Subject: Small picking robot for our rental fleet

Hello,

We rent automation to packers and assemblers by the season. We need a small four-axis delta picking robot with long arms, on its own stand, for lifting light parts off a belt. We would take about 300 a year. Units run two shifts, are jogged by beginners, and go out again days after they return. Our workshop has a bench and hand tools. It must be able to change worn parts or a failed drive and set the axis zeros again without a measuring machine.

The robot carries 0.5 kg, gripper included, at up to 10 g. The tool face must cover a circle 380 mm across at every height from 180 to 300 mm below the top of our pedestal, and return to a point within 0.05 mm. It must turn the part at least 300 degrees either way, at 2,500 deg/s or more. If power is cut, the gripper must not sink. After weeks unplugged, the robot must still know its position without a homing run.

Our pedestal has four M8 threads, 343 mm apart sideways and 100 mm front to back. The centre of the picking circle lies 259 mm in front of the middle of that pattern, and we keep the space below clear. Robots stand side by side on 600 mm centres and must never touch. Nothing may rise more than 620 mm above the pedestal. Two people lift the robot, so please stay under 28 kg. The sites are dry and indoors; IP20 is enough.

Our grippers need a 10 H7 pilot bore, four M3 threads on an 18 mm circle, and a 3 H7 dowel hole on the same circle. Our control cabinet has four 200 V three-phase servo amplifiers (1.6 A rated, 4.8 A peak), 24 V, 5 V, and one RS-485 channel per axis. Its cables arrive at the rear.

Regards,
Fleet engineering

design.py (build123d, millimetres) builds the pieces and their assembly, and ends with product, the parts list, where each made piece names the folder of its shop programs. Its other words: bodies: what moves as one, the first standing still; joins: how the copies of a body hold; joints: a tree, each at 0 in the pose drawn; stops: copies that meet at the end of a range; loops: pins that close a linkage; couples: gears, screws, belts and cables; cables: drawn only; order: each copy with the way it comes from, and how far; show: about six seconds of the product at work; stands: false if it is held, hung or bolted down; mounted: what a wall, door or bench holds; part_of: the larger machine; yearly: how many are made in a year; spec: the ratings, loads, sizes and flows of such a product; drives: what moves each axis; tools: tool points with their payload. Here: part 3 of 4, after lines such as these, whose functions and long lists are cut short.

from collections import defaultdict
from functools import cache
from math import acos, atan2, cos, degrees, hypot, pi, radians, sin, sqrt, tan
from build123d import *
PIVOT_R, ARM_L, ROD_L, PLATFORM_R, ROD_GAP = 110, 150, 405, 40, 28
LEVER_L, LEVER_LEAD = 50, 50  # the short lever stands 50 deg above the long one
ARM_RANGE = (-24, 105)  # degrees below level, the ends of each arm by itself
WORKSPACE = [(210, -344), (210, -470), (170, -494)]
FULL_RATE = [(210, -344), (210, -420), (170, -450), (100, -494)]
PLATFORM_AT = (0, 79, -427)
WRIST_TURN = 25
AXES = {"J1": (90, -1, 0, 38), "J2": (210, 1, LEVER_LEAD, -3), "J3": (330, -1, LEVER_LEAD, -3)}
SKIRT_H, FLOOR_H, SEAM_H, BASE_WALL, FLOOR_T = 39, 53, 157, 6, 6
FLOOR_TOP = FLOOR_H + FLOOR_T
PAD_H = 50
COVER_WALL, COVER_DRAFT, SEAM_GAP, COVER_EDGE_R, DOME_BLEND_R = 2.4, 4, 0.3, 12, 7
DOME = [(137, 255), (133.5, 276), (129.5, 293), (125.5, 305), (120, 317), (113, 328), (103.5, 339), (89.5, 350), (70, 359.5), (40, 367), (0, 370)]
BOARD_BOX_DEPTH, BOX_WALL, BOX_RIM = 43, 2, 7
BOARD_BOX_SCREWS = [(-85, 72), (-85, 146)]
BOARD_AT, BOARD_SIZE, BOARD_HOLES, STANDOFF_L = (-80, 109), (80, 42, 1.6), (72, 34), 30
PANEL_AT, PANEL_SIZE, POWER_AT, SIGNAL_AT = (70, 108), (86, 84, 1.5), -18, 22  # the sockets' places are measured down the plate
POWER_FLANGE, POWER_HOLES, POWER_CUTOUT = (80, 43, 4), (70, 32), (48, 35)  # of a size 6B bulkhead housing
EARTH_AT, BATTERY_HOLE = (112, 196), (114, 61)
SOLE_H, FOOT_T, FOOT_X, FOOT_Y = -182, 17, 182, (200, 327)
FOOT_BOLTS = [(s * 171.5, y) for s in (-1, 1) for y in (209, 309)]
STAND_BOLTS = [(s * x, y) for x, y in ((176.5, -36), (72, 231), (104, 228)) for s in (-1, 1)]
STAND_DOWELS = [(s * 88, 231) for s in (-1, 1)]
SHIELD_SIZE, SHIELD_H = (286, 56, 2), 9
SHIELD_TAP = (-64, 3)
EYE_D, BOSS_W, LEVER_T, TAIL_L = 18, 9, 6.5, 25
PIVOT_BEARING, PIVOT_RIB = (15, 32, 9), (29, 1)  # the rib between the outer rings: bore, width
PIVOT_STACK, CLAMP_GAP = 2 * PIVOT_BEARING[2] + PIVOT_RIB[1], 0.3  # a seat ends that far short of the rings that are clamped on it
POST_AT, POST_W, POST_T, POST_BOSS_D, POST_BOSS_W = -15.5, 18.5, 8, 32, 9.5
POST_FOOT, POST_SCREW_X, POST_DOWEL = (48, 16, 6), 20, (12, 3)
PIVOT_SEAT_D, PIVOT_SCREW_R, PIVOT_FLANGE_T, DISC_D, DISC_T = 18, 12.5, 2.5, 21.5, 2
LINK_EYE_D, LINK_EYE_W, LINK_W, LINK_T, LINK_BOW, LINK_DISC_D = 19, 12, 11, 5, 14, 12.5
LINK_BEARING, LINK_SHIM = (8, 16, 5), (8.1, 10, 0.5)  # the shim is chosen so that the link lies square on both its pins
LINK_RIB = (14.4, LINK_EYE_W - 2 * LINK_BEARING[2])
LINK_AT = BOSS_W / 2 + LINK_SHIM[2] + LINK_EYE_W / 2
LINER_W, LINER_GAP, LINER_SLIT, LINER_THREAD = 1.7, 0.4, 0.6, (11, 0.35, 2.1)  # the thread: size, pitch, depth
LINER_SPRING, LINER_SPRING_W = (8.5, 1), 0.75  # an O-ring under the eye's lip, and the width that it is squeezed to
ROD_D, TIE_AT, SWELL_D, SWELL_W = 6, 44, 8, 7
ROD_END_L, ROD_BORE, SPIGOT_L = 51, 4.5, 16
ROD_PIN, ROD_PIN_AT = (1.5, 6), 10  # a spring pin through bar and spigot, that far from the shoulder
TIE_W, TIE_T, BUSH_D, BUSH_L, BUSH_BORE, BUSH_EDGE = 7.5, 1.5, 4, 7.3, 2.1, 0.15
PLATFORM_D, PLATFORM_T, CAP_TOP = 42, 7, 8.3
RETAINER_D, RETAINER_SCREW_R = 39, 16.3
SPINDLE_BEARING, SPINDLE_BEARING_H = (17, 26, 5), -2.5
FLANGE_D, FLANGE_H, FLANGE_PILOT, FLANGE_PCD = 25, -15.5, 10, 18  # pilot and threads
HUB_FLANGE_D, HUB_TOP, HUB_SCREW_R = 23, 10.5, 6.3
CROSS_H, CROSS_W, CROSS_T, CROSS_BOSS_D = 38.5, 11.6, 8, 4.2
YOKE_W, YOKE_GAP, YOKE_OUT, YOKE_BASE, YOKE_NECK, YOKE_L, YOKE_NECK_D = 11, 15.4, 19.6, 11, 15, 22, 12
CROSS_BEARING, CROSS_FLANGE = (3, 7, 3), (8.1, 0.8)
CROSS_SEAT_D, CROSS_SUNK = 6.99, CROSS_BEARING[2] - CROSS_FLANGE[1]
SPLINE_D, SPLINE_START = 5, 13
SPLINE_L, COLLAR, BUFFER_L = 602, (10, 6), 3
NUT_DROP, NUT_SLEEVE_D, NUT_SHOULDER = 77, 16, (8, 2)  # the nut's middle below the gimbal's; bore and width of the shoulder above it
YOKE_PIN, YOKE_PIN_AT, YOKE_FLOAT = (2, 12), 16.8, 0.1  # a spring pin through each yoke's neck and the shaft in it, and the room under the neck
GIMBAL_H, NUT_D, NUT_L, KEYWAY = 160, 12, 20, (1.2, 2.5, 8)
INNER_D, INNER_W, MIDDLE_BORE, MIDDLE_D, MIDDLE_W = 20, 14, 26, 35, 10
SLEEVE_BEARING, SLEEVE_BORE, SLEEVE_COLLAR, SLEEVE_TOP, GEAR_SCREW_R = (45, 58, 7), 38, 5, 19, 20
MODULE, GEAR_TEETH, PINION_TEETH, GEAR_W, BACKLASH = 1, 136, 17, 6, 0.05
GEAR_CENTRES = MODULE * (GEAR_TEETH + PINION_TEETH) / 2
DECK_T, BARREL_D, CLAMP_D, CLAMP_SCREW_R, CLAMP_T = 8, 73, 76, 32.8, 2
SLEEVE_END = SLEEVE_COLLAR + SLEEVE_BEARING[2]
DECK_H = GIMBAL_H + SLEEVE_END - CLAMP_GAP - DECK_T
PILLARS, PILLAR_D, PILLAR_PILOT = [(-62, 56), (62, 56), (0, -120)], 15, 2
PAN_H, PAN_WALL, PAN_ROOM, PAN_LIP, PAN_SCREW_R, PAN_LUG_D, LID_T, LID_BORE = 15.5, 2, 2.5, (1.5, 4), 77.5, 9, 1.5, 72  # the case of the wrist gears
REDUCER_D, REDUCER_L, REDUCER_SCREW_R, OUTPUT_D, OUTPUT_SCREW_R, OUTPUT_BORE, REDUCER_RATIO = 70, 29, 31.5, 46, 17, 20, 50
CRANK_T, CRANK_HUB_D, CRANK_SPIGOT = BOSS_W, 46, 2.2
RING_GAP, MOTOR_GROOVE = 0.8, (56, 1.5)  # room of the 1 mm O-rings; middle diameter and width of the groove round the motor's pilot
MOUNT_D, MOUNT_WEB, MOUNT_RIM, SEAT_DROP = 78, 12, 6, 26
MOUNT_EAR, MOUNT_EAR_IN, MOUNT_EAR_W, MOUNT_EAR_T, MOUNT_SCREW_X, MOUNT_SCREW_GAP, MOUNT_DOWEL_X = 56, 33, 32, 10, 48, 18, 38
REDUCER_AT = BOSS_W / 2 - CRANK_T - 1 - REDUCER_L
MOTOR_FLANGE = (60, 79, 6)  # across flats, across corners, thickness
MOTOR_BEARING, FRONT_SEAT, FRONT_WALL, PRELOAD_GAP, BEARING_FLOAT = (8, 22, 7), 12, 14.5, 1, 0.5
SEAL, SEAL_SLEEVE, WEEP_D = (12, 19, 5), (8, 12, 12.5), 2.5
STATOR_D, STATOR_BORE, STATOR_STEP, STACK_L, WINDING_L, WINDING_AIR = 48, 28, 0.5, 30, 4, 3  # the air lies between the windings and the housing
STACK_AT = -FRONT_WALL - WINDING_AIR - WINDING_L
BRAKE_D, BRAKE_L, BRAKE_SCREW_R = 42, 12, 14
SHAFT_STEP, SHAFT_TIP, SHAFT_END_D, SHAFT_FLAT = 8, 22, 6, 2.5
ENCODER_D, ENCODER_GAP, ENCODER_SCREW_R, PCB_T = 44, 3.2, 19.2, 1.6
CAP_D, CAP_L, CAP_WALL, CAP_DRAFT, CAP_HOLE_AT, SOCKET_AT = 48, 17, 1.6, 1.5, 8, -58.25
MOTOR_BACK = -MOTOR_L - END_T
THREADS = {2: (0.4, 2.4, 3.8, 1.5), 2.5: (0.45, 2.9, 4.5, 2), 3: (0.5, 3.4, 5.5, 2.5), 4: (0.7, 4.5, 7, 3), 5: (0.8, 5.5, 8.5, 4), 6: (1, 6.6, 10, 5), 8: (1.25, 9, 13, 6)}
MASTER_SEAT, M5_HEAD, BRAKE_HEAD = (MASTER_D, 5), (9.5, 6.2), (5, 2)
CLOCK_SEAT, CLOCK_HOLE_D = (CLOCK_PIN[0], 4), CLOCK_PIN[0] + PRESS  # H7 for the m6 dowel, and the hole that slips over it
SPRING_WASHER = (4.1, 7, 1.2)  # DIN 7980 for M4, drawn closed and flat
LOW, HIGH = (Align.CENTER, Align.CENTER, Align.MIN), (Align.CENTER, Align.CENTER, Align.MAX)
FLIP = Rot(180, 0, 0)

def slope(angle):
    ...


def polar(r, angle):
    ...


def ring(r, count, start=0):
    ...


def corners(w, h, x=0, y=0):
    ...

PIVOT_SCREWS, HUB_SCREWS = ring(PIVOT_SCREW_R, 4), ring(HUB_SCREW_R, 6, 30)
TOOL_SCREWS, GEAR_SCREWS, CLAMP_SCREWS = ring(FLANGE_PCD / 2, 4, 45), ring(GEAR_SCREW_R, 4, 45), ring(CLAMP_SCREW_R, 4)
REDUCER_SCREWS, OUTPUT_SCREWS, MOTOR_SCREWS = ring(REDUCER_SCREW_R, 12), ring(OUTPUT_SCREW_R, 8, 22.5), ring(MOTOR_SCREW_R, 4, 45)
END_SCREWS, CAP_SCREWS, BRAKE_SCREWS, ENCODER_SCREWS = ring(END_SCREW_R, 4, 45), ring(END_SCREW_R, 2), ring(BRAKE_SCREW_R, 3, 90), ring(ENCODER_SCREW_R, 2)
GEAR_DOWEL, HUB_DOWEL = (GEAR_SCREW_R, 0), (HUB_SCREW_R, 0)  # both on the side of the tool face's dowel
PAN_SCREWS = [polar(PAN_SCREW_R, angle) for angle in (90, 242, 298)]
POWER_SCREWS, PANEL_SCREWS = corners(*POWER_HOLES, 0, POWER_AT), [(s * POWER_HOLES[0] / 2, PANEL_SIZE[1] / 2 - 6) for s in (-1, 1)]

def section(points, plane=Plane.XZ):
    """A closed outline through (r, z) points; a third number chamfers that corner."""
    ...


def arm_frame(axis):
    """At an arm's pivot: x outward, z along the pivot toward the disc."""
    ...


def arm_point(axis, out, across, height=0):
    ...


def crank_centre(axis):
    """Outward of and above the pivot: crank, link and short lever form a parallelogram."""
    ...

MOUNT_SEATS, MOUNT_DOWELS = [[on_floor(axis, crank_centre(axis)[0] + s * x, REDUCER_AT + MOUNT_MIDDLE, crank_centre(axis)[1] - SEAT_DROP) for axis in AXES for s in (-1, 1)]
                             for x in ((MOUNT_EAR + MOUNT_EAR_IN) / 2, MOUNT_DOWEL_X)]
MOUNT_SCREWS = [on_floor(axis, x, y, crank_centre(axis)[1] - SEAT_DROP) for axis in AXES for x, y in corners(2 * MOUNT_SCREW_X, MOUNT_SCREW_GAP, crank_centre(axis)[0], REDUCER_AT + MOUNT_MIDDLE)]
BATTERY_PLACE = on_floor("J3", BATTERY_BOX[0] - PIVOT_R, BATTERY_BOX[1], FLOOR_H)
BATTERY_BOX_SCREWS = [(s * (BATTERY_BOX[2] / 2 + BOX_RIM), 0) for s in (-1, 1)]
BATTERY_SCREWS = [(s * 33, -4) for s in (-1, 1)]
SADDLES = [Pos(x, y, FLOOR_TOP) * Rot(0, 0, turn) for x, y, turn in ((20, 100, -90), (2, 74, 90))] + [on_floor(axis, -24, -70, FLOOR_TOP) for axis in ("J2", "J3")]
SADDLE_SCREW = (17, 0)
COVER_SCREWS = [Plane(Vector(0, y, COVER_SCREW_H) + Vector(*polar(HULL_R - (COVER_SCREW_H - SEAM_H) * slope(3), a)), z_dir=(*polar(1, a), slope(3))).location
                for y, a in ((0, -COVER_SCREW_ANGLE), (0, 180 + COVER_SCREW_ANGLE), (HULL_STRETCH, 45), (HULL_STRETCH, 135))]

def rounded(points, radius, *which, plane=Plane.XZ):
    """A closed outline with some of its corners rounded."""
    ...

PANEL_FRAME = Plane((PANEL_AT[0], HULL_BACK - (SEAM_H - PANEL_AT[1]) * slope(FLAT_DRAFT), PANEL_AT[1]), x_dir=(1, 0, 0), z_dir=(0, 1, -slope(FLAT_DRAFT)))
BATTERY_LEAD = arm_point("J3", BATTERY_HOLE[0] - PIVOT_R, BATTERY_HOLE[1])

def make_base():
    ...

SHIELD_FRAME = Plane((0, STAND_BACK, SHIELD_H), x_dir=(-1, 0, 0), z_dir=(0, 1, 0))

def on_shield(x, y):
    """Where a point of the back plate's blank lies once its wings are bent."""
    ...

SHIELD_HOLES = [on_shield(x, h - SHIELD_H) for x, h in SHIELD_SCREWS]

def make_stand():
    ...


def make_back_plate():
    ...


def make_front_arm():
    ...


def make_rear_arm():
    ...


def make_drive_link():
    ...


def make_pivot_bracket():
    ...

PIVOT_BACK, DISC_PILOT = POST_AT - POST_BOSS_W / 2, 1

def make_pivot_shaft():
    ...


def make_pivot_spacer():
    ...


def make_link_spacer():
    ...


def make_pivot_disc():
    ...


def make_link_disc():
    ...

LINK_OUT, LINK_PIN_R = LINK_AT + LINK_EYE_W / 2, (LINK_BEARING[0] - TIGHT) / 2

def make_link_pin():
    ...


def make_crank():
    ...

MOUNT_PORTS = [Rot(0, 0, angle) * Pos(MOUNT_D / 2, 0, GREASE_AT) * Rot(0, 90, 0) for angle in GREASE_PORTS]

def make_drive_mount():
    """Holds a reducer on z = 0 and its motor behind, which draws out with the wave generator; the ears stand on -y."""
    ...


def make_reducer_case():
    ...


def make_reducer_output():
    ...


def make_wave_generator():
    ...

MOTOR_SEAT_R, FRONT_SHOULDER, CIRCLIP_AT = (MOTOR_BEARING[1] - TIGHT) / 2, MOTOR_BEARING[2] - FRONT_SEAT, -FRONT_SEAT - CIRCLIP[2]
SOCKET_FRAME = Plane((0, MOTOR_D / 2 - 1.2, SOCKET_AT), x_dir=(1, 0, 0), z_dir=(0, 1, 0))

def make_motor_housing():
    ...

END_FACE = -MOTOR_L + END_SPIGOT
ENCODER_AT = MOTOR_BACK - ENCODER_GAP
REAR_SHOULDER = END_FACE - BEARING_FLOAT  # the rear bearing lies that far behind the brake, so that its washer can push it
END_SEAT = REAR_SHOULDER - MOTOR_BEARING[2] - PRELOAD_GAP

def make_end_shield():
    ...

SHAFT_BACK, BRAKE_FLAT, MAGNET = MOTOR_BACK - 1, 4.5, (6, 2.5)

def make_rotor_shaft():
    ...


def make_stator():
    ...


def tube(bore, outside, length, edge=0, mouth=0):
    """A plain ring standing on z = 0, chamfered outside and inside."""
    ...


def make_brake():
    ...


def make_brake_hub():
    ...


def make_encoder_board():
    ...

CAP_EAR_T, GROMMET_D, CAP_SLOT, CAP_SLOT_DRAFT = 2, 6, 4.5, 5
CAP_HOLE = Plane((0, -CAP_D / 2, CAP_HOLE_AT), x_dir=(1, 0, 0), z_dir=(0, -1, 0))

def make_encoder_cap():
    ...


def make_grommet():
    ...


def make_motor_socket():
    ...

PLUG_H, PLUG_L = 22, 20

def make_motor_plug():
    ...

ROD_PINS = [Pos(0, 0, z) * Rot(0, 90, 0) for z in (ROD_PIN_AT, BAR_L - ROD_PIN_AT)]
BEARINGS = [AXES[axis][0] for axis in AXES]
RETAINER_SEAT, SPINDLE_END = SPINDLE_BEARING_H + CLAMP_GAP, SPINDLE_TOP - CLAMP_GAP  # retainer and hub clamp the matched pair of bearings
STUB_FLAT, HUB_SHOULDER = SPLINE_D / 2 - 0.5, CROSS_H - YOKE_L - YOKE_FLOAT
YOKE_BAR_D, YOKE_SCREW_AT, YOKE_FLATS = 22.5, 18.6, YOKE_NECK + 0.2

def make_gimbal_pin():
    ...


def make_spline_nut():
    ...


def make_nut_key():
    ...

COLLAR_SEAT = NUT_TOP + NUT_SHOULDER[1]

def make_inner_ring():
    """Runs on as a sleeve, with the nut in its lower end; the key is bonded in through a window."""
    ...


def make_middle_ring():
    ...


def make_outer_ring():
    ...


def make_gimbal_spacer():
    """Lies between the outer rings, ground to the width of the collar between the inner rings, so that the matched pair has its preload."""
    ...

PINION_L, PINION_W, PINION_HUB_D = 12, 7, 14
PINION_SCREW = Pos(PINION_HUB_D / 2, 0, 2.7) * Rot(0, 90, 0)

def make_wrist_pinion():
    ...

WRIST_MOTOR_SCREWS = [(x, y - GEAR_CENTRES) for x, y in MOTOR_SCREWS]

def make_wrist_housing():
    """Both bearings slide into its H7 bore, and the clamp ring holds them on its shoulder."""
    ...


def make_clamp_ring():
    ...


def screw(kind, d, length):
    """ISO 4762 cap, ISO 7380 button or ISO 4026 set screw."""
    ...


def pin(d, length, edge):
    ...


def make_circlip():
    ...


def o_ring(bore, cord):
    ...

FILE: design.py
@cache
def wave_washer(bore, outside, strip, waves):
    """Drawn 0.1 into the faces that it presses on."""
    rise = (PRELOAD_GAP + 0.2 - strip) / 2
    edges = [Edge.make_spline([(*polar(d / 2, a), rise * cos(radians(waves * a)) - strip / 2) for a in [45 * k / waves for k in range(8 * waves)]], periodic=True) for d in (bore, outside)]
    with BuildPart() as washer:
        add(Solid.extrude(Face.make_surface_from_curves(*edges), (0, 0, strip)))
    return washer.part


def inner_race(bore, outside, width):
    return tube(bore, bore + 0.32 * (outside - bore), width, mouth=0.15 if bore < 8 else 0.3)


def outer_race(bore, outside, width):
    return tube(bore + 0.36 * (outside - bore), outside, width, 0.15 if bore < 8 else 0.3)


@cache
def make_flanged_race():
    (bore, outside, width), flange = CROSS_BEARING, CROSS_FLANGE[0]
    inside = bore + 0.36 * (outside - bore)
    with BuildPart() as race:
        revolve(section([(inside / 2, 0), (outside / 2, 0, 0.15), (outside / 2, CROSS_SUNK), (flange / 2, CROSS_SUNK), (flange / 2, width, 0.15), (inside / 2, width)]), Axis.Z)
    return race.part


@cache
def bearing_seal(bore, outside, width):
    """Seals and balls between the rings of a bearing."""
    with BuildPart() as seal:
        revolve(section([(bore / 2, 0.3), (outside / 2, 0.3), (outside / 2, width - 0.3), (bore / 2, width - 0.3)]), Axis.Z)
    return seal.part


@cache
def make_standoff():
    with BuildPart() as piece:
        with BuildSketch():
            RegularPolygon(2.75, 6, major_radius=False)
        extrude(amount=-STANDOFF_L)
        Cylinder(1.5, 5, align=LOW)
        with Locations((0, 0, -STANDOFF_L)):
            Cylinder(1.5, 8, align=LOW, mode=Mode.SUBTRACT)
    return piece.part


@cache
def panel_socket(*circles):
    """An M23 socket with its pins on circles: radius, count."""
    with BuildPart() as socket:
        revolve(section([(0, -14), (10, -14, 1), (10, 0), (13, 0), (13, 3, 0.5), (11.5, 3), (11.5, 20, 0.6), (9, 20), (9, 6), (0, 6)]), Axis.Z)
        with Locations((0, 8.5, 6)):
            Box(2.5, 1.6, 14, align=LOW)  # its key
        with Locations(*[(x, y, 6) for circle in circles for x, y in ring(*circle)]):
            Cylinder(0.5, 8, align=LOW)
    return socket.part


POWER_BACK, POWER_PINS = -6, [(x, y) for x in (-12.5, -7.5, -2.5, 2.5, 7.5, 12.5) for y in (-7.5, -2.5, 2.5, 7.5)]

@cache
def make_power_socket():
    """A rectangular bulkhead socket: 24 crimp contacts, and an earth blade at each end that makes first."""
    with BuildPart() as socket:
        with BuildSketch():
            RectangleRounded(*POWER_FLANGE[:2], 4)
            with Locations(*corners(*POWER_HOLES)):
                Circle(THREADS[4][1] / 2, mode=Mode.SUBTRACT)
        extrude(amount=POWER_FLANGE[2])
        with BuildSketch():
            RectangleRounded(60, POWER_FLANGE[1], 5)
        extrude(amount=29)
        with BuildSketch(Plane.XY.offset(12)):
            RectangleRounded(52, 35, 3)
        extrude(amount=17, mode=Mode.SUBTRACT)
        Box(POWER_CUTOUT[0] - 4, POWER_CUTOUT[1] - 2, -POWER_BACK, align=HIGH)
        with Locations(*[(x, y, 12) for x, y in POWER_PINS]):
            Cylinder(0.8, 9, align=LOW)
        with Locations((-18, 0, 12), (18, 0, 12)):
            Box(1, 8, 14, align=LOW)
        with Locations((0, 16.5, 12)):
            Box(3, 2.5, 14, align=LOW)  # its key
        with Locations(*[Pos(s * 30, 0, 18) * Rot(0, s * 90, 0) for s in (-1, 1)]):
            Cylinder(3, 5, align=LOW)  # for the hood's locking lever
    return socket.part


CELL_D, CELL_L, CELL_AT, CELL_GAP = 14.5, 50.3, 8.5, 17.5


@cache
def make_cell_holder():
    with BuildPart() as holder:
        Box(58, 2 * CELL_GAP - 0.5, CELL_AT + 2.7, align=LOW)
        Box(74, 8, 2, align=LOW)
        with Locations(*[(0, s * CELL_GAP / 2, CELL_AT) for s in (-1, 1)]):
            Cylinder(CELL_D / 2 + 0.1, CELL_L, rotation=(0, 90, 0), mode=Mode.SUBTRACT)
        with Locations((0, 0, 1.3)):
            Box(CELL_L, 1, CELL_D, align=LOW, mode=Mode.SUBTRACT)
        with Locations(*[(x, 0) for x, _ in BATTERY_SCREWS]):
            Cylinder(1.7, 4, mode=Mode.SUBTRACT)
    return holder.part


@cache
def make_cell():
    with BuildPart() as cell:
        revolve(section([(0, 0), (CELL_D / 2, 0, 0.45), (CELL_D / 2, CELL_L - 1.2, 0.45), (2.55, CELL_L - 1.2), (2.55, CELL_L), (0, CELL_L)]), Axis.Z)
    return cell.part


@cache
def make_saddle():
    with BuildPart() as saddle:
        extrude(rounded([(-12, 0), (21, 0), (21, 2), (12, 2), (12, 12), (-12, 12)], 3, 4, 5), 4, both=True)
        extrude(rounded([(-10.5, 1.5), (10.5, 1.5), (10.5, 10.5), (-10.5, 10.5)], 1.5, 0, 1, 2, 3), 4, both=True, mode=Mode.SUBTRACT)
        extrude(section([(-1.5, 10), (1.5, 10), (3, 13), (-3, 13)]), 4, both=True, mode=Mode.SUBTRACT)  # leads snap in from above
        with Locations(SADDLE_SCREW):
            Cylinder(1.7, 4, mode=Mode.SUBTRACT)
    return saddle.part


@cache
def make_earth_lug():
    with BuildPart() as lug:
        Cylinder(4, 0.8, align=LOW)
        Box(12, 4, 0.8, align=(Align.MIN, Align.CENTER, Align.MIN))
        with Locations((12, 0, 2)):
            Cylinder(2, 8, rotation=(0, 90, 0))
        Cylinder(2.15, 2, mode=Mode.SUBTRACT)
    return lug.part


@cache
def header(poles, depth=4.5, height=8):
    """A keyed board connector of 2 mm pitch with its plug in it."""
    with BuildPart() as piece:
        Box(2 * poles + 1.9, depth, height, align=LOW)
        with Locations((0, -depth / 2, height)):
            Box(2 * poles - 3, 1, 6, mode=Mode.SUBTRACT)
    return piece.part


# name: place on the board, poles
HEADERS = {"J1": ((-20, 8), 6), "J2": ((-22, -8), 6), "J4": ((-6, -8), 6), "cells": ((7, -8), 2), "J3": ((20, -8), 6), "controller": ((13, 8), 12)}
ENCODER_PLUG_AT = 7

# Where the copies stand, what they move with, and how they go in
places, bodies, joins = defaultdict(list), {"frame": []}, []
joints, stops, loops, couples, drives, cables, order = [], [], [], [], [], [], []
WORLD, UP = Pos(0, 0, -PLATFORM_AT[2] - FLANGE_H), Vector(0, 0, 1)  # the tool face stands on the floor
SCREWS = {"ISO4762": "Screw", "ISO7380": "Button screw", "ISO4026": "Set screw"}


def listed(vector):
    return [round(v, 5) for v in vector]


def spot(place):
    return listed((WORLD * (place if isinstance(place, Location) else Pos(place))).position)


def way(place, sign=1):
    return place.z_axis.direction * sign


def frame(origin, x, z):
    return Plane(origin, x_dir=x, z_dir=z).location


def put(steps, what, direction, travel):
    steps.append({"put": [what] if isinstance(what, str) else list(what), "from": listed(direction), "travel": travel})


def put_along(steps, what, *moves):
    steps.append({"put": [what], "path": [listed(move) for move in moves]})


def group(steps, name):
    """Starts a sub-assembly and gives its list of steps."""
    steps.append({"group": name, "steps": []})
    return steps[-1]["steps"]


def copy(piece, place, body="frame"):
    places[piece].append(WORLD * place)
    name = f"{piece}-{len(places[piece])}"
    bodies.setdefault(body, []).append(name)
    return name


def fit(steps, piece, place, body="frame", travel=0, sign=1, **held):
    """A copy that comes along its own z, joined to others as held says."""
    name = copy(piece, place, body)
    put(steps, name, way(place, sign), travel) if travel else steps.append({"put": [name]})
    joins.extend([name, other, how] for how, other in held.items())
    return name


def screws(steps, d, length, spots, body="frame", kind="ISO4762", travel=None):
    """Screws of the drives and links, like the ball studs, go in with a thread locker."""
    names = [copy(f"{SCREWS[kind]} M{d}x{length}", place, body) for place in spots]
    put(steps, names, way(spots[0]), travel or length + 8)
    return names


def washered(steps, length, spots, travel):
    """M4 screws on spring washers."""
    put(steps, [copy("Spring washer", place) for place in spots], way(spots[0]), travel)
    screws(steps, 4, length, [place * Pos(0, 0, SPRING_WASHER[2]) for place in spots], travel=travel)


def bearing(steps, name, place, inner_body, outer_body, sign, travel, shaft=None, housing=None, sealed=False):
    """A bearing's bore is up to 0.008 under its name, so it is a light press fit on a shaft of that size. A ring whose seat isn't named slides."""
    rings = [copy(f"{name} inner ring", place, inner_body), copy(f"{name} outer ring", place, outer_body)] + [copy(f"{name} seal", place, outer_body) for _ in range(sealed)]
    put(steps, rings, way(place, sign), travel)
    joins.extend([ring_, seat, "press"] for ring_, seat in zip(rings, (shaft, housing)) if seat)
    return rings


def hinge(name, on, moves, at, axis, **more):
    joints.append({"name": name, "type": "hinge", "on": on, "moves": moves, "at": spot(at), "axis": listed(axis), **more})


def lead(d, finish, *points):
    """A cable on the frame through these corners, each bent to 3.3 diameters."""
    points = [p.position if isinstance(p, Location) else Vector(p) for p in points]
    runs = [(b - a).normalized() for a, b in zip(points, points[1:])]
    through = [(points[0], runs[0])]
    for corner, come, go in zip(points[1:], runs, runs[1:]):
        back = 3.3 * d * slope(come.get_angle(go) / 2)
        through += [(corner - come * back, come), (corner + go * back, go)]
    through.append((points[-1], runs[-1]))
    cables.append({"d": d, "finish": finish, "through": [["frame", spot(p), listed(run)] for p, run in through]})


def arm_angle(axis, platform):
    """Degrees below level at which an arm holds the platform there."""
    bearing_ = AXES[axis][0]
    out = Vector(platform).dot(Vector(polar(1, bearing_))) + PLATFORM_R - PIVOT_R
    across, reach = Vector(platform).dot(Vector(polar(1, bearing_ + 90))), hypot(out, platform[2])
    return degrees(atan2(-platform[2], out) - acos((ARM_L ** 2 + reach ** 2 + across ** 2 - ROD_L ** 2) / (2 * ARM_L * reach)))


def servo_motor(steps, axis, at, turn, plug_turn, lead_turn):
    """Builds one motor; gives its stator and rotor, and the places where its two leads start."""
    rotor, spun, back = f"{axis} rotor", at * Rot(0, 0, turn), at * Pos(0, 0, MOTOR_BACK) * FLIP
    own = group(steps, f"{axis} motor")
    housing = fit(own, "Motor housing", at)
    front = bearing(own, "Motor bearing", at * Pos(0, 0, -FRONT_SEAT), rotor, "frame", -1, 80, None, housing)
    fit(own, "Circlip", at * Pos(0, 0, CIRCLIP_AT), "frame", 75, -1, snap=housing)  # this bearing holds the shaft, and with it the wave generator, both ways
    inside = group(own, rotor)
    shaft = fit(inside, "Rotor shaft", spun, rotor)
    kit = [copy("Stator", at), copy("Rotor", spun * Pos(0, 0, STACK_AT - STACK_L), rotor)]
    put(inside, kit, way(at, -1), 70)
    brake = [copy("Brake", at * Pos(0, 0, END_FACE)), copy("Brake hub", spun * Pos(0, 0, END_FACE + 1), rotor)]
    put(inside, brake, way(at, -1), 40)
    bearing(inside, "Motor bearing", at * Pos(0, 0, REAR_SHOULDER - MOTOR_BEARING[2]), rotor, "frame", -1, 25, shaft)
    fit(inside, "Wave washer", at * Pos(0, 0, END_SEAT + PRELOAD_GAP / 2), "frame", 15, -1)  # the rear bearing slides in its seat, and this loads both
    fit(inside, "End shield", at, "frame", 30, -1)
    screws(inside, 2.5, 12, [at * Pos(x, y, MOTOR_BACK + 2) * FLIP for x, y in BRAKE_SCREWS])
    put(own, f"@{rotor}", way(at, -1), 100)  # a tube through the seal's seat backs the front bearing's inner ring
    joins.extend([[front[0], shaft, "press"], [kit[0], housing, "glue"], [kit[1], shaft, "glue"], [brake[1], shaft, "glue"]])
    screws(own, 2.5, 12, [at * Pos(x, y, MOTOR_BACK) * FLIP for x, y in END_SCREWS])
    fit(own, "Seal sleeve", spun * Pos(0, 0, FRONT_SHOULDER), rotor, 35, press=shaft)  # after the bearing, so that nothing passes over the seal's track
    fit(own, "Shaft seal", at, "frame", 30, press=housing)
    fit(own, "Motor O-ring", at * Pos(0, 0, -RING_GAP / 2), "frame", 30)
    fit(own, "Encoder magnet", spun * Pos(0, 0, SHAFT_BACK), rotor, 15, -1, glue=shaft)
    card = at * Rot(0, 0, lead_turn) * Pos(0, 0, ENCODER_AT - PCB_T)
    board = fit(own, "Encoder board", card, "frame", 20, -1)
    fit(own, "Encoder plug", card * Pos(0, ENCODER_PLUG_AT) * FLIP, "frame", 15, solder=board)
    screws(own, 2, 6, [card * Pos(x, y) * FLIP for x, y in ENCODER_SCREWS])
    back *= Rot(0, 0, lead_turn)
    cap = fit(own, "Encoder cap", back, "frame", 30)
    screws(own, 2, 6, [back * Pos(x, y, CAP_EAR_T) for x, y in CAP_SCREWS])
    fit(own, "Grommet", back * CAP_HOLE.location, "frame", 10, snap=cap)
    socket = at * SOCKET_FRAME.location
    fit(own, "Motor socket", socket, "frame", 15)
    fit(own, "Motor plug", socket * Rot(0, 0, plug_turn), "frame", 20)
    winding, coil = STACK_AT - STACK_L - WINDING_L, END_FACE + BRAKE_L
    for x, end in ((-2.8, winding), (-1.4, coil), (0, winding), (1.4, coil), (2.8, winding)):
        side = 1 if end > SOCKET_AT else -1
        lead(1.2, "black plastic", socket * Pos(x, 1.5 * side, -4), at * Pos(x, 18, SOCKET_AT - 1.5 * side), at * Pos(x, 18, end + 0.01 * side))
    hinge(rotor, "frame", rotor, at, way(at))
    return kit, socket * Rot(0, 0, plug_turn) * Pos(PLUG_L, 0, PLUG_H), back * Pos(0, -ENCODER_PLUG_AT - 5, CAP_HOLE_AT)


def arm_drive(axis, angle):
    """Motor, reducer and crank of one arm; gives the crank's pin and the starts of the leads."""
    out, height = crank_centre(axis)
    z, radial = arm_frame(axis).z_dir, arm_frame(axis).x_dir
    at = frame(arm_point(axis, out, REDUCER_AT, height), UP.cross(z), z)
    turned = frame(at.position, radial * cos(radians(angle)) + UP * sin(radians(angle)), z)
    crank, own = f"{axis} crank", group(order, f"{axis} drive")
    fit(own, "Drive mount", at)
    motor = at * Pos(0, 0, -MOUNT_WEB)
    kit, power, signal = servo_motor(own, axis, motor, 0, *{"J1": (-90, 0), "J2": (0, 180), "J3": (180, 180)}[axis])
    put(own, f"@{axis} motor", -z, 45)
    screws(own, 4, 12, [motor * Pos(x, y, -MOTOR_FLANGE[2]) * FLIP for x, y in MOTOR_SCREWS])
    for port in MOUNT_PORTS:
        screws(own, 5, 5, [at * port], kind="ISO4026")  # with a thread sealant
    fit(own, "Reducer O-ring", at * Pos(0, 0, RING_GAP / 2), "frame", 25)
    unit = [copy("Wave generator", motor * Pos(0, 0, SHAFT_STEP), f"{axis} rotor"), copy("Reducer output", turned, crank), copy("Reducer case", at)]
    put(own, unit, z, 30)
    screws(own, 3, 8, [motor * Pos(0, 0, SHAFT_TIP + 2)], f"{axis} rotor", travel=30)
    screws(own, 3, 30, [at * Pos(x, y, REDUCER_L - 5) for x, y in REDUCER_SCREWS])
    lever = turned * Pos(0, 0, REDUCER_L + 1)
    fit(own, "Crank O-ring", lever * Pos(0, 0, -CRANK_SPIGOT - RING_GAP / 2), crank, 15)
    eye, pinned = turned * Pos(LEVER_L, 0, -REDUCER_AT), group(own, crank)
    piece = fit(pinned, "Crank", lever, crank)
    fit(pinned, "Link pin", eye, crank, 30, -1, press=piece)
    put(own, f"@{crank}", z, 20)
    screws(own, 5, 10, [lever * Pos(x, y, CRANK_T - M5_HEAD[1]) for x, y in OUTPUT_SCREWS], crank)
    first = 2 * list(AXES).index(axis)
    for place in MOUNT_DOWELS[first:first + 2]:
        fit(order, "Dowel 3x8", place * Pos(0, 0, -5), "frame", 110, press="Base-1")
    put(order, f"@{axis} drive", UP, 160)
    screws(order, 6, 20, [place * Pos(0, 0, MOUNT_EAR_T) for place in MOUNT_SCREWS[2 * first:2 * first + 4]], travel=110)
    down, pose = Vector(polar(1, AXES[axis][0] + 90)), AXES[axis][2] - angle
    hinge(axis, "frame", crank, at, down, range=[round(limit - pose, 1) for limit in ARM_RANGE])
    couples.append({"follows": f"{axis} rotor", "drive": axis, "ratio": -REDUCER_RATIO * AXES[axis][1], "between": unit[:2], "unit": True})
    drives.append({"joint": axis, "by": kit, "rated": 12, "peak": 30, "speed": 720, "brake": True})
    return eye, power, signal


def pivot_place(axis):
    return frame(arm_point(axis, 0, 0), UP.cross(arm_frame(axis).z_dir), arm_frame(axis).z_dir)


def pivot_post(axis):
    """Bracket and pivot shaft, under the base."""
    at, own = pivot_place(axis), group(order, f"{axis} pivot")
    fit(own, "Pivot bracket", at * Pos(0, 0, POST_AT))
    fit(own, "Pivot shaft", at, "frame", 45, -1)
    screws(own, 3, 10, [at * Pos(x, y, PIVOT_BACK - PIVOT_FLANGE_T) * FLIP for x, y in PIVOT_SCREWS])
    for s in (-1, 1):
        fit(order, "Dowel 3x8", Pos(arm_point(axis, s * POST_DOWEL[0], POST_AT + s * POST_DOWEL[1], PAD_H - 2.5)), "frame", 15, -1, press="Base-1")
    put(order, f"@{axis} pivot", -UP, 60)
    washered(order, 16, [Pos(arm_point(axis, s * POST_SCREW_X, POST_AT, PAD_H - POST_FOOT[2])) * FLIP for s in (-1, 1)], 70)
    screws(order, 5, 20, [Pos(arm_point(axis, 0, POST_AT, FLOOR_TOP + 1))], travel=130)


def arm_linkage(axis, angle, eye):
    """Arm and drive link, which both slide on by hand; gives the elbow."""
    bearing_, _, lever_lead, _ = AXES[axis]
    at, z, radial, down = pivot_place(axis), arm_frame(axis).z_dir, arm_frame(axis).x_dir, Vector(polar(1, bearing_ + 90))
    arm_, link, own = f"{axis} arm", f"{axis} link", group(order, f"{axis} arm")
    swung = frame(at.position, radial * cos(radians(angle)) - UP * sin(radians(angle)), -down)
    piece = fit(own, "Front arm" if lever_lead else "Rear arm", swung, arm_)
    low_eye = frame((swung * Pos(polar(LEVER_L, lever_lead))).position, radial, z)
    fit(own, "Link pin", low_eye, arm_, 30, -1, press=piece)
    bearing(own, "Pivot bearing", at * Pos(0, 0, -PIVOT_STACK / 2), "frame", arm_, -1, 15, None, piece, sealed=True)
    fit(own, "Pivot spacer", at * Pos(0, 0, -PIVOT_RIB[1] / 2), "frame", 15)
    bearing(own, "Pivot bearing", at * Pos(0, 0, PIVOT_RIB[1] / 2), "frame", arm_, 1, 15, None, piece, sealed=True)
    put(order, f"@{axis} arm", z, 30)
    fit(order, "Pivot disc", at * Pos(0, 0, PIVOT_STACK / 2), "frame", 10)
    screws(order, 3, 10, [at * Pos(0, 0, PIVOT_STACK / 2 + DISC_T)])
    ends = ((low_eye, arm_), (eye, f"{axis} crank"))
    for end, body in ends:
        fit(order, "Link shim", end * Pos(0, 0, BOSS_W / 2), body, 14)
    own = group(order, f"{axis} link")
    piece = fit(own, "Drive link", frame(low_eye.position + z * LINK_AT, eye.position - low_eye.position, -down), link)
    for end, body in ends:
        bearing(own, "Link bearing", end * Pos(0, 0, LINK_AT - LINK_EYE_W / 2), body, link, -1, 12, None, piece, sealed=True)
        fit(own, "Link spacer", end * Pos(0, 0, LINK_AT - LINK_RIB[1] / 2), body, 12)
        bearing(own, "Link bearing", end * Pos(0, 0, LINK_AT + LINK_RIB[1] / 2), body, link, 1, 12, None, piece, sealed=True)
    put_along(order, f"@{axis} link", z * 13, UP * 220)
    for end, body in ends:
        fit(order, "Link disc", end * Pos(0, 0, LINK_OUT), body, 10)
        screws(order, 3, 8, [end * Pos(0, 0, LINK_OUT + DISC_T)], body)
    hinge(f"{axis} pivot", "frame", arm_, at, down)
    hinge(f"{axis} link", f"{axis} crank", link, eye * Pos(0, 0, LINK_AT), down)
    loops.append({"between": [link, arm_], "at": spot(low_eye * Pos(0, 0, LINK_AT)), "axis": listed(down)})
    return (swung * Pos(ARM_L, 0)).position


def rod_pair(axis, elbow):
    """Four ball studs, two rods and their two ties."""
    across = Vector(polar(1, AXES[axis][0] + 90))
    wrist = Vector(PLATFORM_AT) + polar(PLATFORM_R, AXES[axis][0])
    along = (wrist - elbow).normalized()
    normal = along.cross(across).normalized() * AXES[axis][1]
    for s, rod in ((-1, f"{axis} rod a"), (1, f"{axis} rod b")):
        outward, own = (across - along * across.dot(along)).normalized() * s, group(order, rod)
        balls = [end + across * (s * ROD_GAP / 2) for end in (elbow, wrist)]
        bar = frame(balls[0] + along * ROD_END_L, normal, along)
        shank = fit(own, "Rod", bar, rod)
        for ball, inward, body, hole in zip(balls, (along, -along), (f"{axis} arm", "platform"), ROD_PINS):
            name = f"{rod} joint on {body}"
            joint = group(own, name)
            fit(joint, "Ball stud", frame(ball, normal, across * s), body)
            inside = frame(ball, along, -outward)
            put_along(joint, copy("Ball liner", inside, rod), outward * -0.7, across * (-17 * s))
            fit(joint, "Ball liner", frame(ball, along, outward), rod, 8)
            fit(joint, "Liner O-ring", frame(ball, along, outward) * Pos(0, 0, LINER_W + LINER_SPRING_W / 2), rod, 6)
            eye = fit(joint, "Rod end", frame(ball, inward, outward), rod, 12, glue=shank)
            take_up = copy("Liner ring", inside, rod)
            put_along(joint, take_up, outward * -2, across * (-15 * s))
            joins.append([take_up, eye, "glue"])  # the thread locker keeps its setting
            put(own, f"@{name}", -inward, 20)
            joins.append([fit(own, "Spring pin 1.5x6", bar * hole * Pos(0, 0, -ROD_PIN[1] / 2), rod, 8, press=shank), eye, "press"])
        put(order, f"@{rod}", across * s, 14)  # one stud is screwed home by its socket; the rod then swings on that ball until the other's pilot enters
        joints.append({"name": rod, "type": "ball", "on": f"{axis} arm", "moves": rod, "at": spot(balls[0]), "axis": listed(across)})
        if rod == "J1 rod a":
            joints.append({"name": "platform", "type": "ball", "on": rod, "moves": "platform", "at": spot(balls[1]), "axis": listed(across)})
        else:
            loops.append({"type": "ball", "between": [rod, "platform"], "at": spot(balls[1])})
    for tie, middle in ((f"{axis} upper tie", elbow + along * TIE_AT), (f"{axis} lower tie", wrist - along * TIE_AT)):
        at = frame(middle, across, normal)
        pins = [at * Pos(s * ROD_GAP / 2, 0) for s in (-1, 1)]
        put(order, [copy("Tie bush", p * Pos(0, 0, -BUSH_L / 2), tie) for p in pins], normal, 12)
        put_along(order, copy("Tie plate", at * Pos(0, 0, BUSH_L / 2), tie), normal * 8, across * 45)
        screws(order, 2, 12, [p * Pos(0, 0, BUSH_L / 2 + TIE_T) for p in pins], tie, travel=13)
        put_along(order, copy("Tie plate", at * FLIP * Pos(0, 0, BUSH_L / 2), tie), normal * -8, across * 45)
        put(order, [copy("Nut M2", p * FLIP * Pos(0, 0, BUSH_L / 2 + TIE_T), tie) for p in pins], -normal, 5)
        hinge(tie, f"{axis} rod a", tie, pins[0], normal)
        loops.append({"between": [tie, f"{axis} rod b"], "at": spot(pins[1] * Pos(0, 0, SWELL_W / 2 - 0.5)), "axis": listed(normal)})


CROSS_AT, GIMBAL_AT = Vector(PLATFORM_AT) + UP * CROSS_H, UP * GIMBAL_H
SHAFT_WAY, LEVEL_PIN = (GIMBAL_AT - CROSS_AT).normalized(), Vector(polar(1, WRIST_TURN))
SHAFT_PIN = SHAFT_WAY.cross(LEVEL_PIN).normalized()  # both yokes of the shaft lie in one plane, so their errors cancel
SHAFT_FRAME = frame(CROSS_AT, SHAFT_PIN.cross(SHAFT_WAY), SHAFT_WAY)


def shaft_stop():
    """The collar on the spline shaft's upper end, with a rubber buffer on top; gives both."""
    at, own = SHAFT_FRAME * Pos(0, 0, SPLINE_START + SPLINE_L - COLLAR[1]), group(order, "shaft stop")
    collar = fit(own, "Stop collar", at, "shaft")
    buffer = fit(own, "Stop buffer", at * Pos(0, 0, COLLAR[1]), "shaft", 8, glue=collar)
    put(order, "@shaft stop", SHAFT_WAY, 20)
    screws(order, 3, 3, [at * Pos(0, -STUB_FLAT - 3, COLLAR[1] / 2) * Rot(90, 0, 0)], "shaft", "ISO4026")
    return collar, buffer


def wrist_drive():
    """Gimbal, gears and motor on their housing; gives the starts of the motor's leads."""
    inner, middle, outer = frame(GIMBAL_AT, SHAFT_PIN.cross(SHAFT_WAY), SHAFT_WAY), frame(GIMBAL_AT, LEVEL_PIN, LEVEL_PIN.cross(SHAFT_PIN)), frame(GIMBAL_AT, LEVEL_PIN, UP)
    deck, own = Pos(0, 0, DECK_H), group(order, "wrist drive")
    fit(own, "Wrist housing", deck)
    rings = group(own, "gimbal")
    sleeve = fit(rings, "Inner ring", inner, "inner ring")
    fit(rings, "Spline nut", inner * Pos(0, 0, -NUT_DROP), "inner ring", 25, -1, glue=sleeve)
    key = copy("Nut key", inner * Pos(NUT_D / 2 - KEYWAY[0], 0, -NUT_DROP), "inner ring")
    put(rings, key, inner.x_axis.direction, 8)
    joins.append([key, sleeve, "glue"])
    for within, seat, pin_ways, piece, place, body in (("inner ring", sleeve, [inner * Rot(s * 90, 0, 0) * Pos(0, 0, INNER_D / 2 + CROSS_FLANGE[1]) for s in (-1, 1)], "Middle ring", middle, "middle ring"),
                                                       ("middle ring", "Middle ring-1", [middle * Rot(0, s * 90, 0) * Pos(0, 0, MIDDLE_D / 2 + CROSS_FLANGE[1]) for s in (-1, 1)], "Outer ring", outer, "outer ring")):
        races = [bearing(rings, "Cross bearing", p * Pos(0, 0, -CROSS_BEARING[2]), body, within, 1, 8, None, seat) for p in pin_ways]
        around = fit(rings, piece, place, body, 40)
        for p, race in zip(pin_ways, races):
            fit(rings, "Gimbal pin", p, body, 16, press=around, glue=race[0])
    bearing(rings, "Gimbal bearing", outer * Pos(0, 0, -SLEEVE_END), "outer ring", "frame", -1, 85, "Outer ring-1")
    fit(rings, "Gimbal spacer", outer * Pos(0, 0, -SLEEVE_COLLAR), "frame", 30)
    bearing(rings, "Gimbal bearing", outer * Pos(0, 0, SLEEVE_COLLAR), "outer ring", "frame", 1, 25, "Outer ring-1")
    put(own, "@gimbal", UP, 110)
    fit(own, "Clamp ring", deck * Pos(0, 0, DECK_T + CLAMP_GAP), "frame", 15)
    screws(own, 3, 8, [deck * Pos(x, y, DECK_T + CLAMP_GAP + CLAMP_T) for x, y in CLAMP_SCREWS], kind="ISO7380")
    mesh = 90 + 180 / PINION_TEETH + (270 - WRIST_TURN) % (360 / GEAR_TEETH) * GEAR_TEETH / PINION_TEETH + 8 * 360 / PINION_TEETH
    motor = deck * Pos(0, -GEAR_CENTRES) * Rot(0, 0, -90)
    kit, power, signal = servo_motor(own, "J4", motor, mesh + 90, 90, 180)
    put(own, "@J4 motor", -UP, 40)
    screws(own, 4, 12, [deck * Pos(x, y, -MOTOR_FLANGE[2]) * FLIP for x, y in WRIST_MOTOR_SCREWS])
    spun = motor * Rot(0, 0, mesh + 90) * Pos(0, 0, SHAFT_STEP)
    pinion = fit(own, "Wrist pinion", spun, "J4 rotor", 25)
    screws(own, 3, 4, [spun * PINION_SCREW * Pos(0, 0, SHAFT_FLAT + 4 - PINION_HUB_D / 2)], "J4 rotor", "ISO4026")
    fit(own, "Gear pan", deck * Pos(0, 0, DECK_T), "frame", 30)
    fit(own, "Dowel 2x6", outer * Pos(*GEAR_DOWEL, SLEEVE_TOP - CLOCK_SEAT[1]), "outer ring", 10, press="Outer ring-1")
    gear = fit(own, "Wrist gear", outer * Pos(0, 0, SLEEVE_TOP), "outer ring", 20)
    screws(own, 2.5, 6, [outer * Pos(x, y, SLEEVE_TOP + 2) for x, y in GEAR_SCREWS], "outer ring")
    fit(own, "Gear lid", deck * Pos(0, 0, DECK_T + PAN_H), "frame", 15)
    screws(own, 3, 25, [deck * Pos(x, y, DECK_T + PAN_H + LID_T) for x, y in PAN_SCREWS])
    put(order, "@wrist drive", UP, 130)
    screws(order, 5, 16, [Pos(x, y, DECK_H + DECK_T) for x, y in PILLARS], travel=30)
    fit(order, "Spline shaft", SHAFT_FRAME * Pos(0, 0, SPLINE_START), "shaft", 160, -1)
    collar, buffer = shaft_stop()
    hinge("J4", "frame", "outer ring", outer, UP, range=[-360, 360])
    hinge("gimbal swing", "outer ring", "middle ring", middle, LEVEL_PIN)
    hinge("gimbal tilt", "middle ring", "inner ring", inner, SHAFT_PIN)
    above = SPLINE_START + SPLINE_L - (GIMBAL_AT - CROSS_AT).length
    ends = [round(COLLAR_SEAT + COLLAR[1] - above, 2), round(DOME[-1][1] - COVER_WALL - GIMBAL_H - BUFFER_L - above, 2)]
    joints.append({"name": "spline", "type": "slide", "on": "inner ring", "moves": "shaft", "at": spot(inner * Pos(0, 0, -NUT_DROP)), "axis": listed(SHAFT_WAY), "range": ends})
    stops.extend({"joint": "spline", "at": end, "between": pair} for end, pair in zip(ends, ([collar, sleeve], [buffer, "Top cover-1"])))
    couples.append({"follows": "J4 rotor", "drive": "J4", "ratio": -GEAR_TEETH / PINION_TEETH, "between": [pinion, gear]})
    drives.append({"joint": "J4", "by": kit, "rated": 0.9, "peak": 1.4, "speed": 3000, "brake": True})  # the controller holds the torque to what the spline bears
    return power, signal


def pin_yoke(steps, at, body, yoke, shaft):
    """The cross pin and the set screw of a yoke."""
    joins.append([fit(steps, "Spring pin 2x12", at * Pos(-YOKE_PIN[1] / 2, 0, YOKE_PIN_AT) * Rot(0, 90, 0), body, 14, press=yoke), shaft, "press"])
    screws(steps, 3, 4, [at * Pos(0, -STUB_FLAT - 4, YOKE_SCREW_AT) * Rot(90, 0, 0)], body, "ISO4026")


def platform_unit():
    """Platform, flange spindle and the lower universal joint."""
    at, own = Pos(PLATFORM_AT), group(order, "platform")
    spun = at * Rot(0, 0, WRIST_TURN)
    platform = fit(own, "Platform", at, "platform")
    for k in (1, 0):
        bearing(own, "Spindle bearing", at * Pos(0, 0, SPINDLE_BEARING_H + k * SPINDLE_BEARING[2]), "flange", "platform", -1, 20, "Flange spindle-1", platform)
    fit(own, "Bearing retainer", at * Pos(0, 0, -PLATFORM_T / 2), "platform", 10, -1)
    screws(own, 2, 5, [at * Pos(*polar(RETAINER_SCREW_R, a), -PLATFORM_T / 2) * FLIP for a in BEARINGS], "platform")
    spindle = fit(own, "Flange spindle", spun, "flange", 25, -1)
    fit(own, "Dowel 2x6", spun * Pos(*HUB_DOWEL, SPINDLE_END - CLOCK_SEAT[1]), "flange", 10, press=spindle)
    hub = fit(own, "Spindle hub", spun, "flange", 15)
    screws(own, 2, 6, [spun * Pos(x, y, HUB_TOP) for x, y in HUB_SCREWS], "flange", travel=25)
    joint = group(own, "universal joint")
    cross = fit(joint, "Cross", frame(CROSS_AT, LEVEL_PIN, LEVEL_PIN.cross(SHAFT_PIN)), "cross")
    lower = frame(CROSS_AT, LEVEL_PIN.cross(-UP), -UP)
    yokes = []
    for place, body in ((lower, "flange"), (SHAFT_FRAME, "shaft")):
        yokes.append(fit(joint, "Yoke", place, body, 25))
        for side in [place * Rot(s * 90, 0, 0) for s in (-1, 1)]:
            race = bearing(joint, "Cross bearing", side * Pos(0, 0, YOKE_OUT / 2 - CROSS_SUNK), "cross", body, 1, 8, None, yokes[-1])
            joins.append([fit(joint, "Cross pin", side, "cross", 14, press=cross), race[0], "press"])
    put(own, "@universal joint", UP, 20)
    pin_yoke(own, lower, "flange", yokes[0], hub)
    put(order, "@platform", -SHAFT_WAY, 30)
    pin_yoke(order, SHAFT_FRAME, "shaft", yokes[1], "Spline shaft-1")
    hinge("flange", "platform", "flange", at, UP)
    hinge("cross", "shaft", "cross", CROSS_AT, SHAFT_PIN)
    loops.extend({"between": ["cross", "flange"], "at": spot(CROSS_AT + LEVEL_PIN * (s * (YOKE_OUT - CROSS_SUNK) / 2)), "axis": listed(LEVEL_PIN)} for s in (-1, 1))

def frame_unit():
    """Stand and base."""
    stand = fit(order, "Stand", Pos())
    screws(order, 8, 25, [Pos(x, y, SOLE_H + FOOT_T) for x, y in FOOT_BOLTS])  # their ends in the pedestal
    fit(order, "Back plate", SHIELD_FRAME.location, "frame", 30)
    for place in SHIELD_HOLES:
        screws(order, 4, 8, [SHIELD_FRAME.location * place * Pos(0, 0, SHIELD_SIZE[2])], kind="ISO7380")
    grip = SHIELD_FRAME.location * on_shield(*SHIELD_TAP) * Pos(0, 0, SHIELD_SIZE[2])
    fit(order, "Cable saddle", grip * Pos(-Vector(SADDLE_SCREW)), "frame", 15)
    screws(order, 3, 6, [grip * Pos(0, 0, 2)])
    for x, y in STAND_DOWELS:
        fit(order, "Dowel 6x16", Pos(x, y, SKIRT_H - 7.5), "frame", 25, press=stand)
    fit(order, "Base", Pos(), "frame", 60)
    screws(order, 6, 30, [Pos(x, y, FLOOR_TOP + 1) for x, y in STAND_BOLTS], travel=130)
    for place in SADDLES:
        fit(order, "Cable saddle", place, "frame", 110)
    screws(order, 3, 8, [place * Pos(*SADDLE_SCREW, 2) for place in SADDLES], travel=110)


def electrics(starts):
    """Junction board, cells, sockets and harness; starts has the power and encoder lead of each motor."""
    board_at, own = Pos(*BOARD_AT, FLOOR_H - STANDOFF_L), group(order, "junction board")
    board = fit(own, "Junction board", board_at * Pos(0, 0, -BOARD_SIZE[2]))
    for point, poles in HEADERS.values():
        fit(own, f"Board plug {poles}-pole", board_at * Pos(point), "frame", 15, solder=board)
    put(order, [copy("Standoff", Pos(x, y, FLOOR_H)) for x, y in corners(*BOARD_HOLES, *BOARD_AT)], -UP, 20)
    put(order, "@junction board", -UP, 30)
    screws(order, 3, 6, [board_at * Pos(x, y, -BOARD_SIZE[2]) * FLIP for x, y in corners(*BOARD_HOLES)])
    holder_at = BATTERY_PLACE * Pos(0, BATTERY_SCREWS[0][1]) * FLIP
    fit(order, "Lead grommet", Pos(BATTERY_LEAD.X, BATTERY_LEAD.Y, FLOOR_H), "frame", 15, -1, snap="Base-1")
    holder = fit(order, "Cell holder", holder_at, "frame", 30)
    screws(order, 3, 6, [holder_at * Pos(x, 0, 2) for x, _ in BATTERY_SCREWS])
    for s in (-1, 1):
        cell = copy("Cell", holder_at * Pos(0, s * CELL_GAP / 2, CELL_AT) * Rot(0, 90, 0) * Pos(0, 0, -CELL_L / 2))
        put(order, cell, -UP, 25)
        joins.append([cell, holder, "snap"])
    lug = Pos(*EARTH_AT, FLOOR_TOP + 1) * Rot(0, 0, 200)
    fit(order, "Earth lug", lug, "frame", 110)
    washered(order, 8, [lug * Pos(0, 0, 0.8)], 110)
    panel, own = PANEL_FRAME.location, group(order, "connector plate")
    fit(own, "Connector plate", panel)
    power, signal = [panel * Pos(0, down, PANEL_SIZE[2]) for down in (POWER_AT, SIGNAL_AT)]
    fit(own, "Signal socket", signal, "frame", 25)
    fit(own, "Socket nut", panel * Pos(0, SIGNAL_AT) * FLIP, "frame", 20)
    put(order, "@connector plate", way(panel), 30)
    screws(order, 4, 8, [panel * Pos(x, y, PANEL_SIZE[2]) for x, y in PANEL_SCREWS], kind="ISO7380")
    fit(order, "Power socket", power, "frame", 25)
    screws(order, 4, 12, [panel * Pos(x, y, PANEL_SIZE[2] + POWER_FLANGE[2]) for x, y in POWER_SCREWS])
    into = lambda x, h, off: [(power * Pos(x, -h, POWER_BACK - back)).position for back in (off, 0)]
    plug = lambda name, h: (Vector(*BOARD_AT, h) + HEADERS[name][0], (board_at * Pos(*HEADERS[name][0], 8)).position)
    level = lambda place, h: (place.position.X, place.position.Y, h)
    run = FLOOR_TOP + 6
    first = starts["J1"][0]
    lead(5.5, "black rubber", first, first * Pos(75, 0), (57, 190, 134), *into(-10, 5, 25))
    for axis, route in (("J2", [(-70, 76, run), (40, 76, run), (60, 140, 100), *into(-10, -5, 40)]), ("J3", [(85, 140, 110), *into(10, 5, 40)])):
        start = starts[axis][0]
        lead(5.5, "black rubber", start, start * Pos(24, 0), level(start * Pos(24, 0), 78), *route)
    lead(5.5, "black rubber", starts["J4"][0], level(starts["J4"][0], run), arm_point("J3", -24, -20, run), arm_point("J3", -24, -105, run), (100, 125, run), *into(10, -5, 55))
    lead(2.5, "green plastic", lug * Pos(16, 0, 2), lug * Pos(30, 0, 2), (88, 200, 110), *into(18, 0, 15))
    lead(6, "black rubber", *plug("controller", 72)[::-1], (-12, 106.5, 72), (8, 106.5, run), (50, 106.5, run), (70, 160, 85), *[signal * Pos(0, 0, -14 - back) for back in (45, 0)])
    first = starts["J1"][1]
    lead(4, "dark grey rubber", first, first * Pos(0, -40), *plug("J1", (first * Pos(0, -40)).position.Z))
    lead(4, "dark grey rubber", starts["J2"][1], level(starts["J2"][1], 70), *plug("J2", 70))
    lead(4, "dark grey rubber", starts["J3"][1], level(starts["J3"][1], 73), (100, 80, 73), (60, 99.6, run), (0, 99.6, run), *plug("J3", run))
    first = starts["J4"][1]
    lead(4, "dark grey rubber", first, first * Pos(0, -38), arm_point("J2", -28, 0, run), arm_point("J2", -28, -95, run), *plug("J4", run))
    hole = lambda h: (BATTERY_LEAD.X, BATTERY_LEAD.Y, h)
    lead(2.5, "red plastic", holder_at * Pos(-22, -CELL_GAP, 10), hole(FLOOR_H - 10), hole(run), (15, -142, run), (-30, -135, run), arm_point("J2", -20, 20, run), arm_point("J2", -20, -84, run),
         (-122, 42, 71), *plug("cells", 71))


def under_covers():
    for piece, place, points in (("Battery cover", BATTERY_PLACE, BATTERY_BOX_SCREWS), ("Board cover", Pos(0, 0, FLOOR_H), BOARD_BOX_SCREWS)):
        fit(order, piece, place, "frame", 45, -1)
        screws(order, 3, 8, [place * Pos(x, y, -BOX_WALL) * FLIP for x, y in points], kind="ISO7380")


def top_cover():
    fit(order, "Top cover", Pos(), "frame", 150)
    for place in COVER_SCREWS:
        screws(order, 3, 8, [place], kind="ISO7380")


RIM_R, LIFT_H, PICK_H, DEEPEST = WORKSPACE[0][0], WORKSPACE[0][1] - 6, FULL_RATE[1][1], FULL_RATE[-1]


def move_to(x, y, z, turn, seconds):
    return {"move": {**{axis: round(arm_angle(axis, (x, y, z)) - arm_angle(axis, PLATFORM_AT), 2) for axis in AXES}, "J4": turn}, "seconds": seconds}


frame_unit()
lead_starts, elbows = {}, {}
for name_, (_, _, lead_, _) in AXES.items():
    angle_ = arm_angle(name_, PLATFORM_AT)
    pivot_post(name_)
    eye_, *lead_starts[name_] = arm_drive(name_, lead_ - angle_)
    elbows[name_] = arm_linkage(name_, angle_, eye_)
lead_starts["J4"] = wrist_drive()
electrics(lead_starts)
under_covers()
platform_unit()
for name_, elbow_ in elbows.items():
    rod_pair(name_, elbow_)
top_cover()

if __name__ == "__main__":
    assembly = Compound(children=[
        *[p * make_stand() for p in places["Stand"]],  # Stand
        *[p * screw("ISO4762", 8, 25) for p in places["Screw M8x25"]],  # Screw M8x25
        *[p * make_back_plate() for p in places["Back plate"]],  # Back plate
        *[p * screw("ISO7380", 4, 8) for p in places["Button screw M4x8"]],  # Button screw M4x8
        *[p * pin(6, 16, 0.6) for p in places["Dowel 6x16"]],  # Dowel 6x16
        *[p * make_base() for p in places["Base"]],  # Base
        *[p * screw("ISO4762", 6, 30) for p in places["Screw M6x30"]],  # Screw M6x30
        *[p * make_saddle() for p in places["Cable saddle"]],  # Cable saddle
        *[p * screw("ISO4762", 3, 8) for p in places["Screw M3x8"]],  # Screw M3x8
        *[p * make_drive_mount() for p in places["Drive mount"]],  # Drive mount
        *[p * make_rotor_shaft() for p in places["Rotor shaft"]],  # Rotor shaft
        *[p * make_stator() for p in places["Stator"]],  # Stator
        *[p * tube(12, STATOR_BORE - 1, STACK_L, mouth=0.3) for p in places["Rotor"]],  # Rotor
        *[p * make_brake() for p in places["Brake"]],  # Brake
        *[p * make_brake_hub() for p in places["Brake hub"]],  # Brake hub
        *[p * inner_race(*MOTOR_BEARING) for p in places["Motor bearing inner ring"]],  # Motor bearing inner ring
        *[p * outer_race(*MOTOR_BEARING) for p in places["Motor bearing outer ring"]],  # Motor bearing outer ring
        *[p * tube(*SEAL_SLEEVE, 0.3, 0.3) for p in places["Seal sleeve"]],  # Seal sleeve
        *[p * make_circlip() for p in places["Circlip"]],  # Circlip
        *[p * wave_washer(16.8, 21.4, 0.25, 3) for p in places["Wave washer"]],  # Wave washer
        *[p * make_end_shield() for p in places["End shield"]],  # End shield
        *[p * screw("ISO4762", 2.5, 12) for p in places["Screw M2.5x12"]],  # Screw M2.5x12
        *[p * make_motor_housing() for p in places["Motor housing"]],  # Motor housing
        *[p * tube(*SEAL, 0.4) for p in places["Shaft seal"]],  # Shaft seal
        *[p * pin(*MAGNET, 0.2) for p in places["Encoder magnet"]],  # Encoder magnet
        *[p * make_encoder_board() for p in places["Encoder board"]],  # Encoder board
        *[p * header(6, 10, 6) for p in places["Encoder plug"]],  # Encoder plug
        *[p * screw("ISO4762", 2, 6) for p in places["Screw M2x6"]],  # Screw M2x6
        *[p * make_encoder_cap() for p in places["Encoder cap"]],  # Encoder cap
        *[p * make_grommet() for p in places["Grommet"]],  # Grommet
        *[p * make_motor_socket() for p in places["Motor socket"]],  # Motor socket
        *[p * make_motor_plug() for p in places["Motor plug"]],  # Motor plug
        *[p * o_ring(55, 1) for p in places["Motor O-ring"]],  # Motor O-ring
        *[p * screw("ISO4762", 4, 12) for p in places["Screw M4x12"]],  # Screw M4x12
        *[p * screw("ISO4026", 5, 5) for p in places["Set screw M5x5"]],  # Set screw M5x5
        *[p * o_ring(55, 1) for p in places["Reducer O-ring"]],  # Reducer O-ring
        *[p * make_wave_generator() for p in places["Wave generator"]],  # Wave generator
        *[p * make_reducer_output() for p in places["Reducer output"]],  # Reducer output
        *[p * make_reducer_case() for p in places["Reducer case"]],  # Reducer case
        *[p * screw("ISO4762", 3, 30) for p in places["Screw M3x30"]],  # Screw M3x30
        *[p * o_ring(18, 1) for p in places["Crank O-ring"]],  # Crank O-ring
        *[p * make_crank() for p in places["Crank"]],  # Crank
        *[p * screw("ISO4762", 5, 10) for p in places["Screw M5x10"]],  # Screw M5x10
        *[p * make_link_pin() for p in places["Link pin"]],  # Link pin
        *[p * pin(3, 8, 0.3) for p in places["Dowel 3x8"]],  # Dowel 3x8
        *[p * screw("ISO4762", 6, 20) for p in places["Screw M6x20"]],  # Screw M6x20
        *[p * screw("ISO4762", 5, 20) for p in places["Screw M5x20"]],  # Screw M5x20
        *[p * make_pivot_bracket() for p in places["Pivot bracket"]],  # Pivot bracket
        *[p * make_pivot_shaft() for p in places["Pivot shaft"]],  # Pivot shaft
        *[p * screw("ISO4762", 3, 10) for p in places["Screw M3x10"]],  # Screw M3x10
        *[p * tube(*SPRING_WASHER) for p in places["Spring washer"]],  # Spring washer
        *[p * screw("ISO4762", 4, 16) for p in places["Screw M4x16"]],  # Screw M4x16
        *[p * make_rear_arm() for p in places["Rear arm"]],  # Rear arm
        *[p * inner_race(*PIVOT_BEARING) for p in places["Pivot bearing inner ring"]],  # Pivot bearing inner ring
        *[p * tube(28.6, *PIVOT_BEARING[1:], 0.3) for p in places["Pivot bearing outer ring"]],  # Pivot bearing outer ring
        *[p * bearing_seal(20.6, 28.6, PIVOT_BEARING[2]) for p in places["Pivot bearing seal"]],  # Pivot bearing seal
        *[p * make_pivot_spacer() for p in places["Pivot spacer"]],  # Pivot spacer
        *[p * make_pivot_disc() for p in places["Pivot disc"]],  # Pivot disc
        *[p * make_drive_link() for p in places["Drive link"]],  # Drive link
        *[p * tube(LINK_BEARING[0], 10.2, LINK_BEARING[2], mouth=0.2) for p in places["Link bearing inner ring"]],  # Link bearing inner ring
        *[p * tube(14, *LINK_BEARING[1:], 0.2) for p in places["Link bearing outer ring"]],  # Link bearing outer ring
        *[p * bearing_seal(10.4, 14, LINK_BEARING[2]) for p in places["Link bearing seal"]],  # Link bearing seal
        *[p * make_link_spacer() for p in places["Link spacer"]],  # Link spacer
        *[p * tube(*LINK_SHIM) for p in places["Link shim"]],  # Link shim
        *[p * make_link_disc() for p in places["Link disc"]],  # Link disc
        *[p * screw("ISO4762", 3, 6) for p in places["Screw M3x6"]],  # Screw M3x6
        *[p * make_front_arm() for p in places["Front arm"]],  # Front arm
        *[p * make_wrist_housing() for p in places["Wrist housing"]],  # Wrist housing
        *[p * make_inner_ring() for p in places["Inner ring"]],  # Inner ring
        *[p * make_spline_nut() for p in places["Spline nut"]],  # Spline nut
        *[p * make_nut_key() for p in places["Nut key"]],  # Nut key
        *[p * inner_race(*CROSS_BEARING) for p in places["Cross bearing inner ring"]],  # Cross bearing inner ring
        *[p * make_flanged_race() for p in places["Cross bearing outer ring"]],  # Cross bearing outer ring
        *[p * make_middle_ring() for p in places["Middle ring"]],  # Middle ring
        *[p * make_gimbal_pin() for p in places["Gimbal pin"]],  # Gimbal pin
        *[p * make_outer_ring() for p in places["Outer ring"]],  # Outer ring
        *[p * inner_race(*SLEEVE_BEARING) for p in places["Gimbal bearing inner ring"]],  # Gimbal bearing inner ring
        *[p * outer_race(*SLEEVE_BEARING) for p in places["Gimbal bearing outer ring"]],  # Gimbal bearing outer ring
        *[p * make_gimbal_spacer() for p in places["Gimbal spacer"]],  # Gimbal spacer
        *[p * make_clamp_ring() for p in places["Clamp ring"]],  # Clamp ring
        *[p * screw("ISO7380", 3, 8) for p in places["Button screw M3x8"]],  # Button screw M3x8
        *[p * make_wrist_pinion() for p in places["Wrist pinion"]],  # Wrist pinion
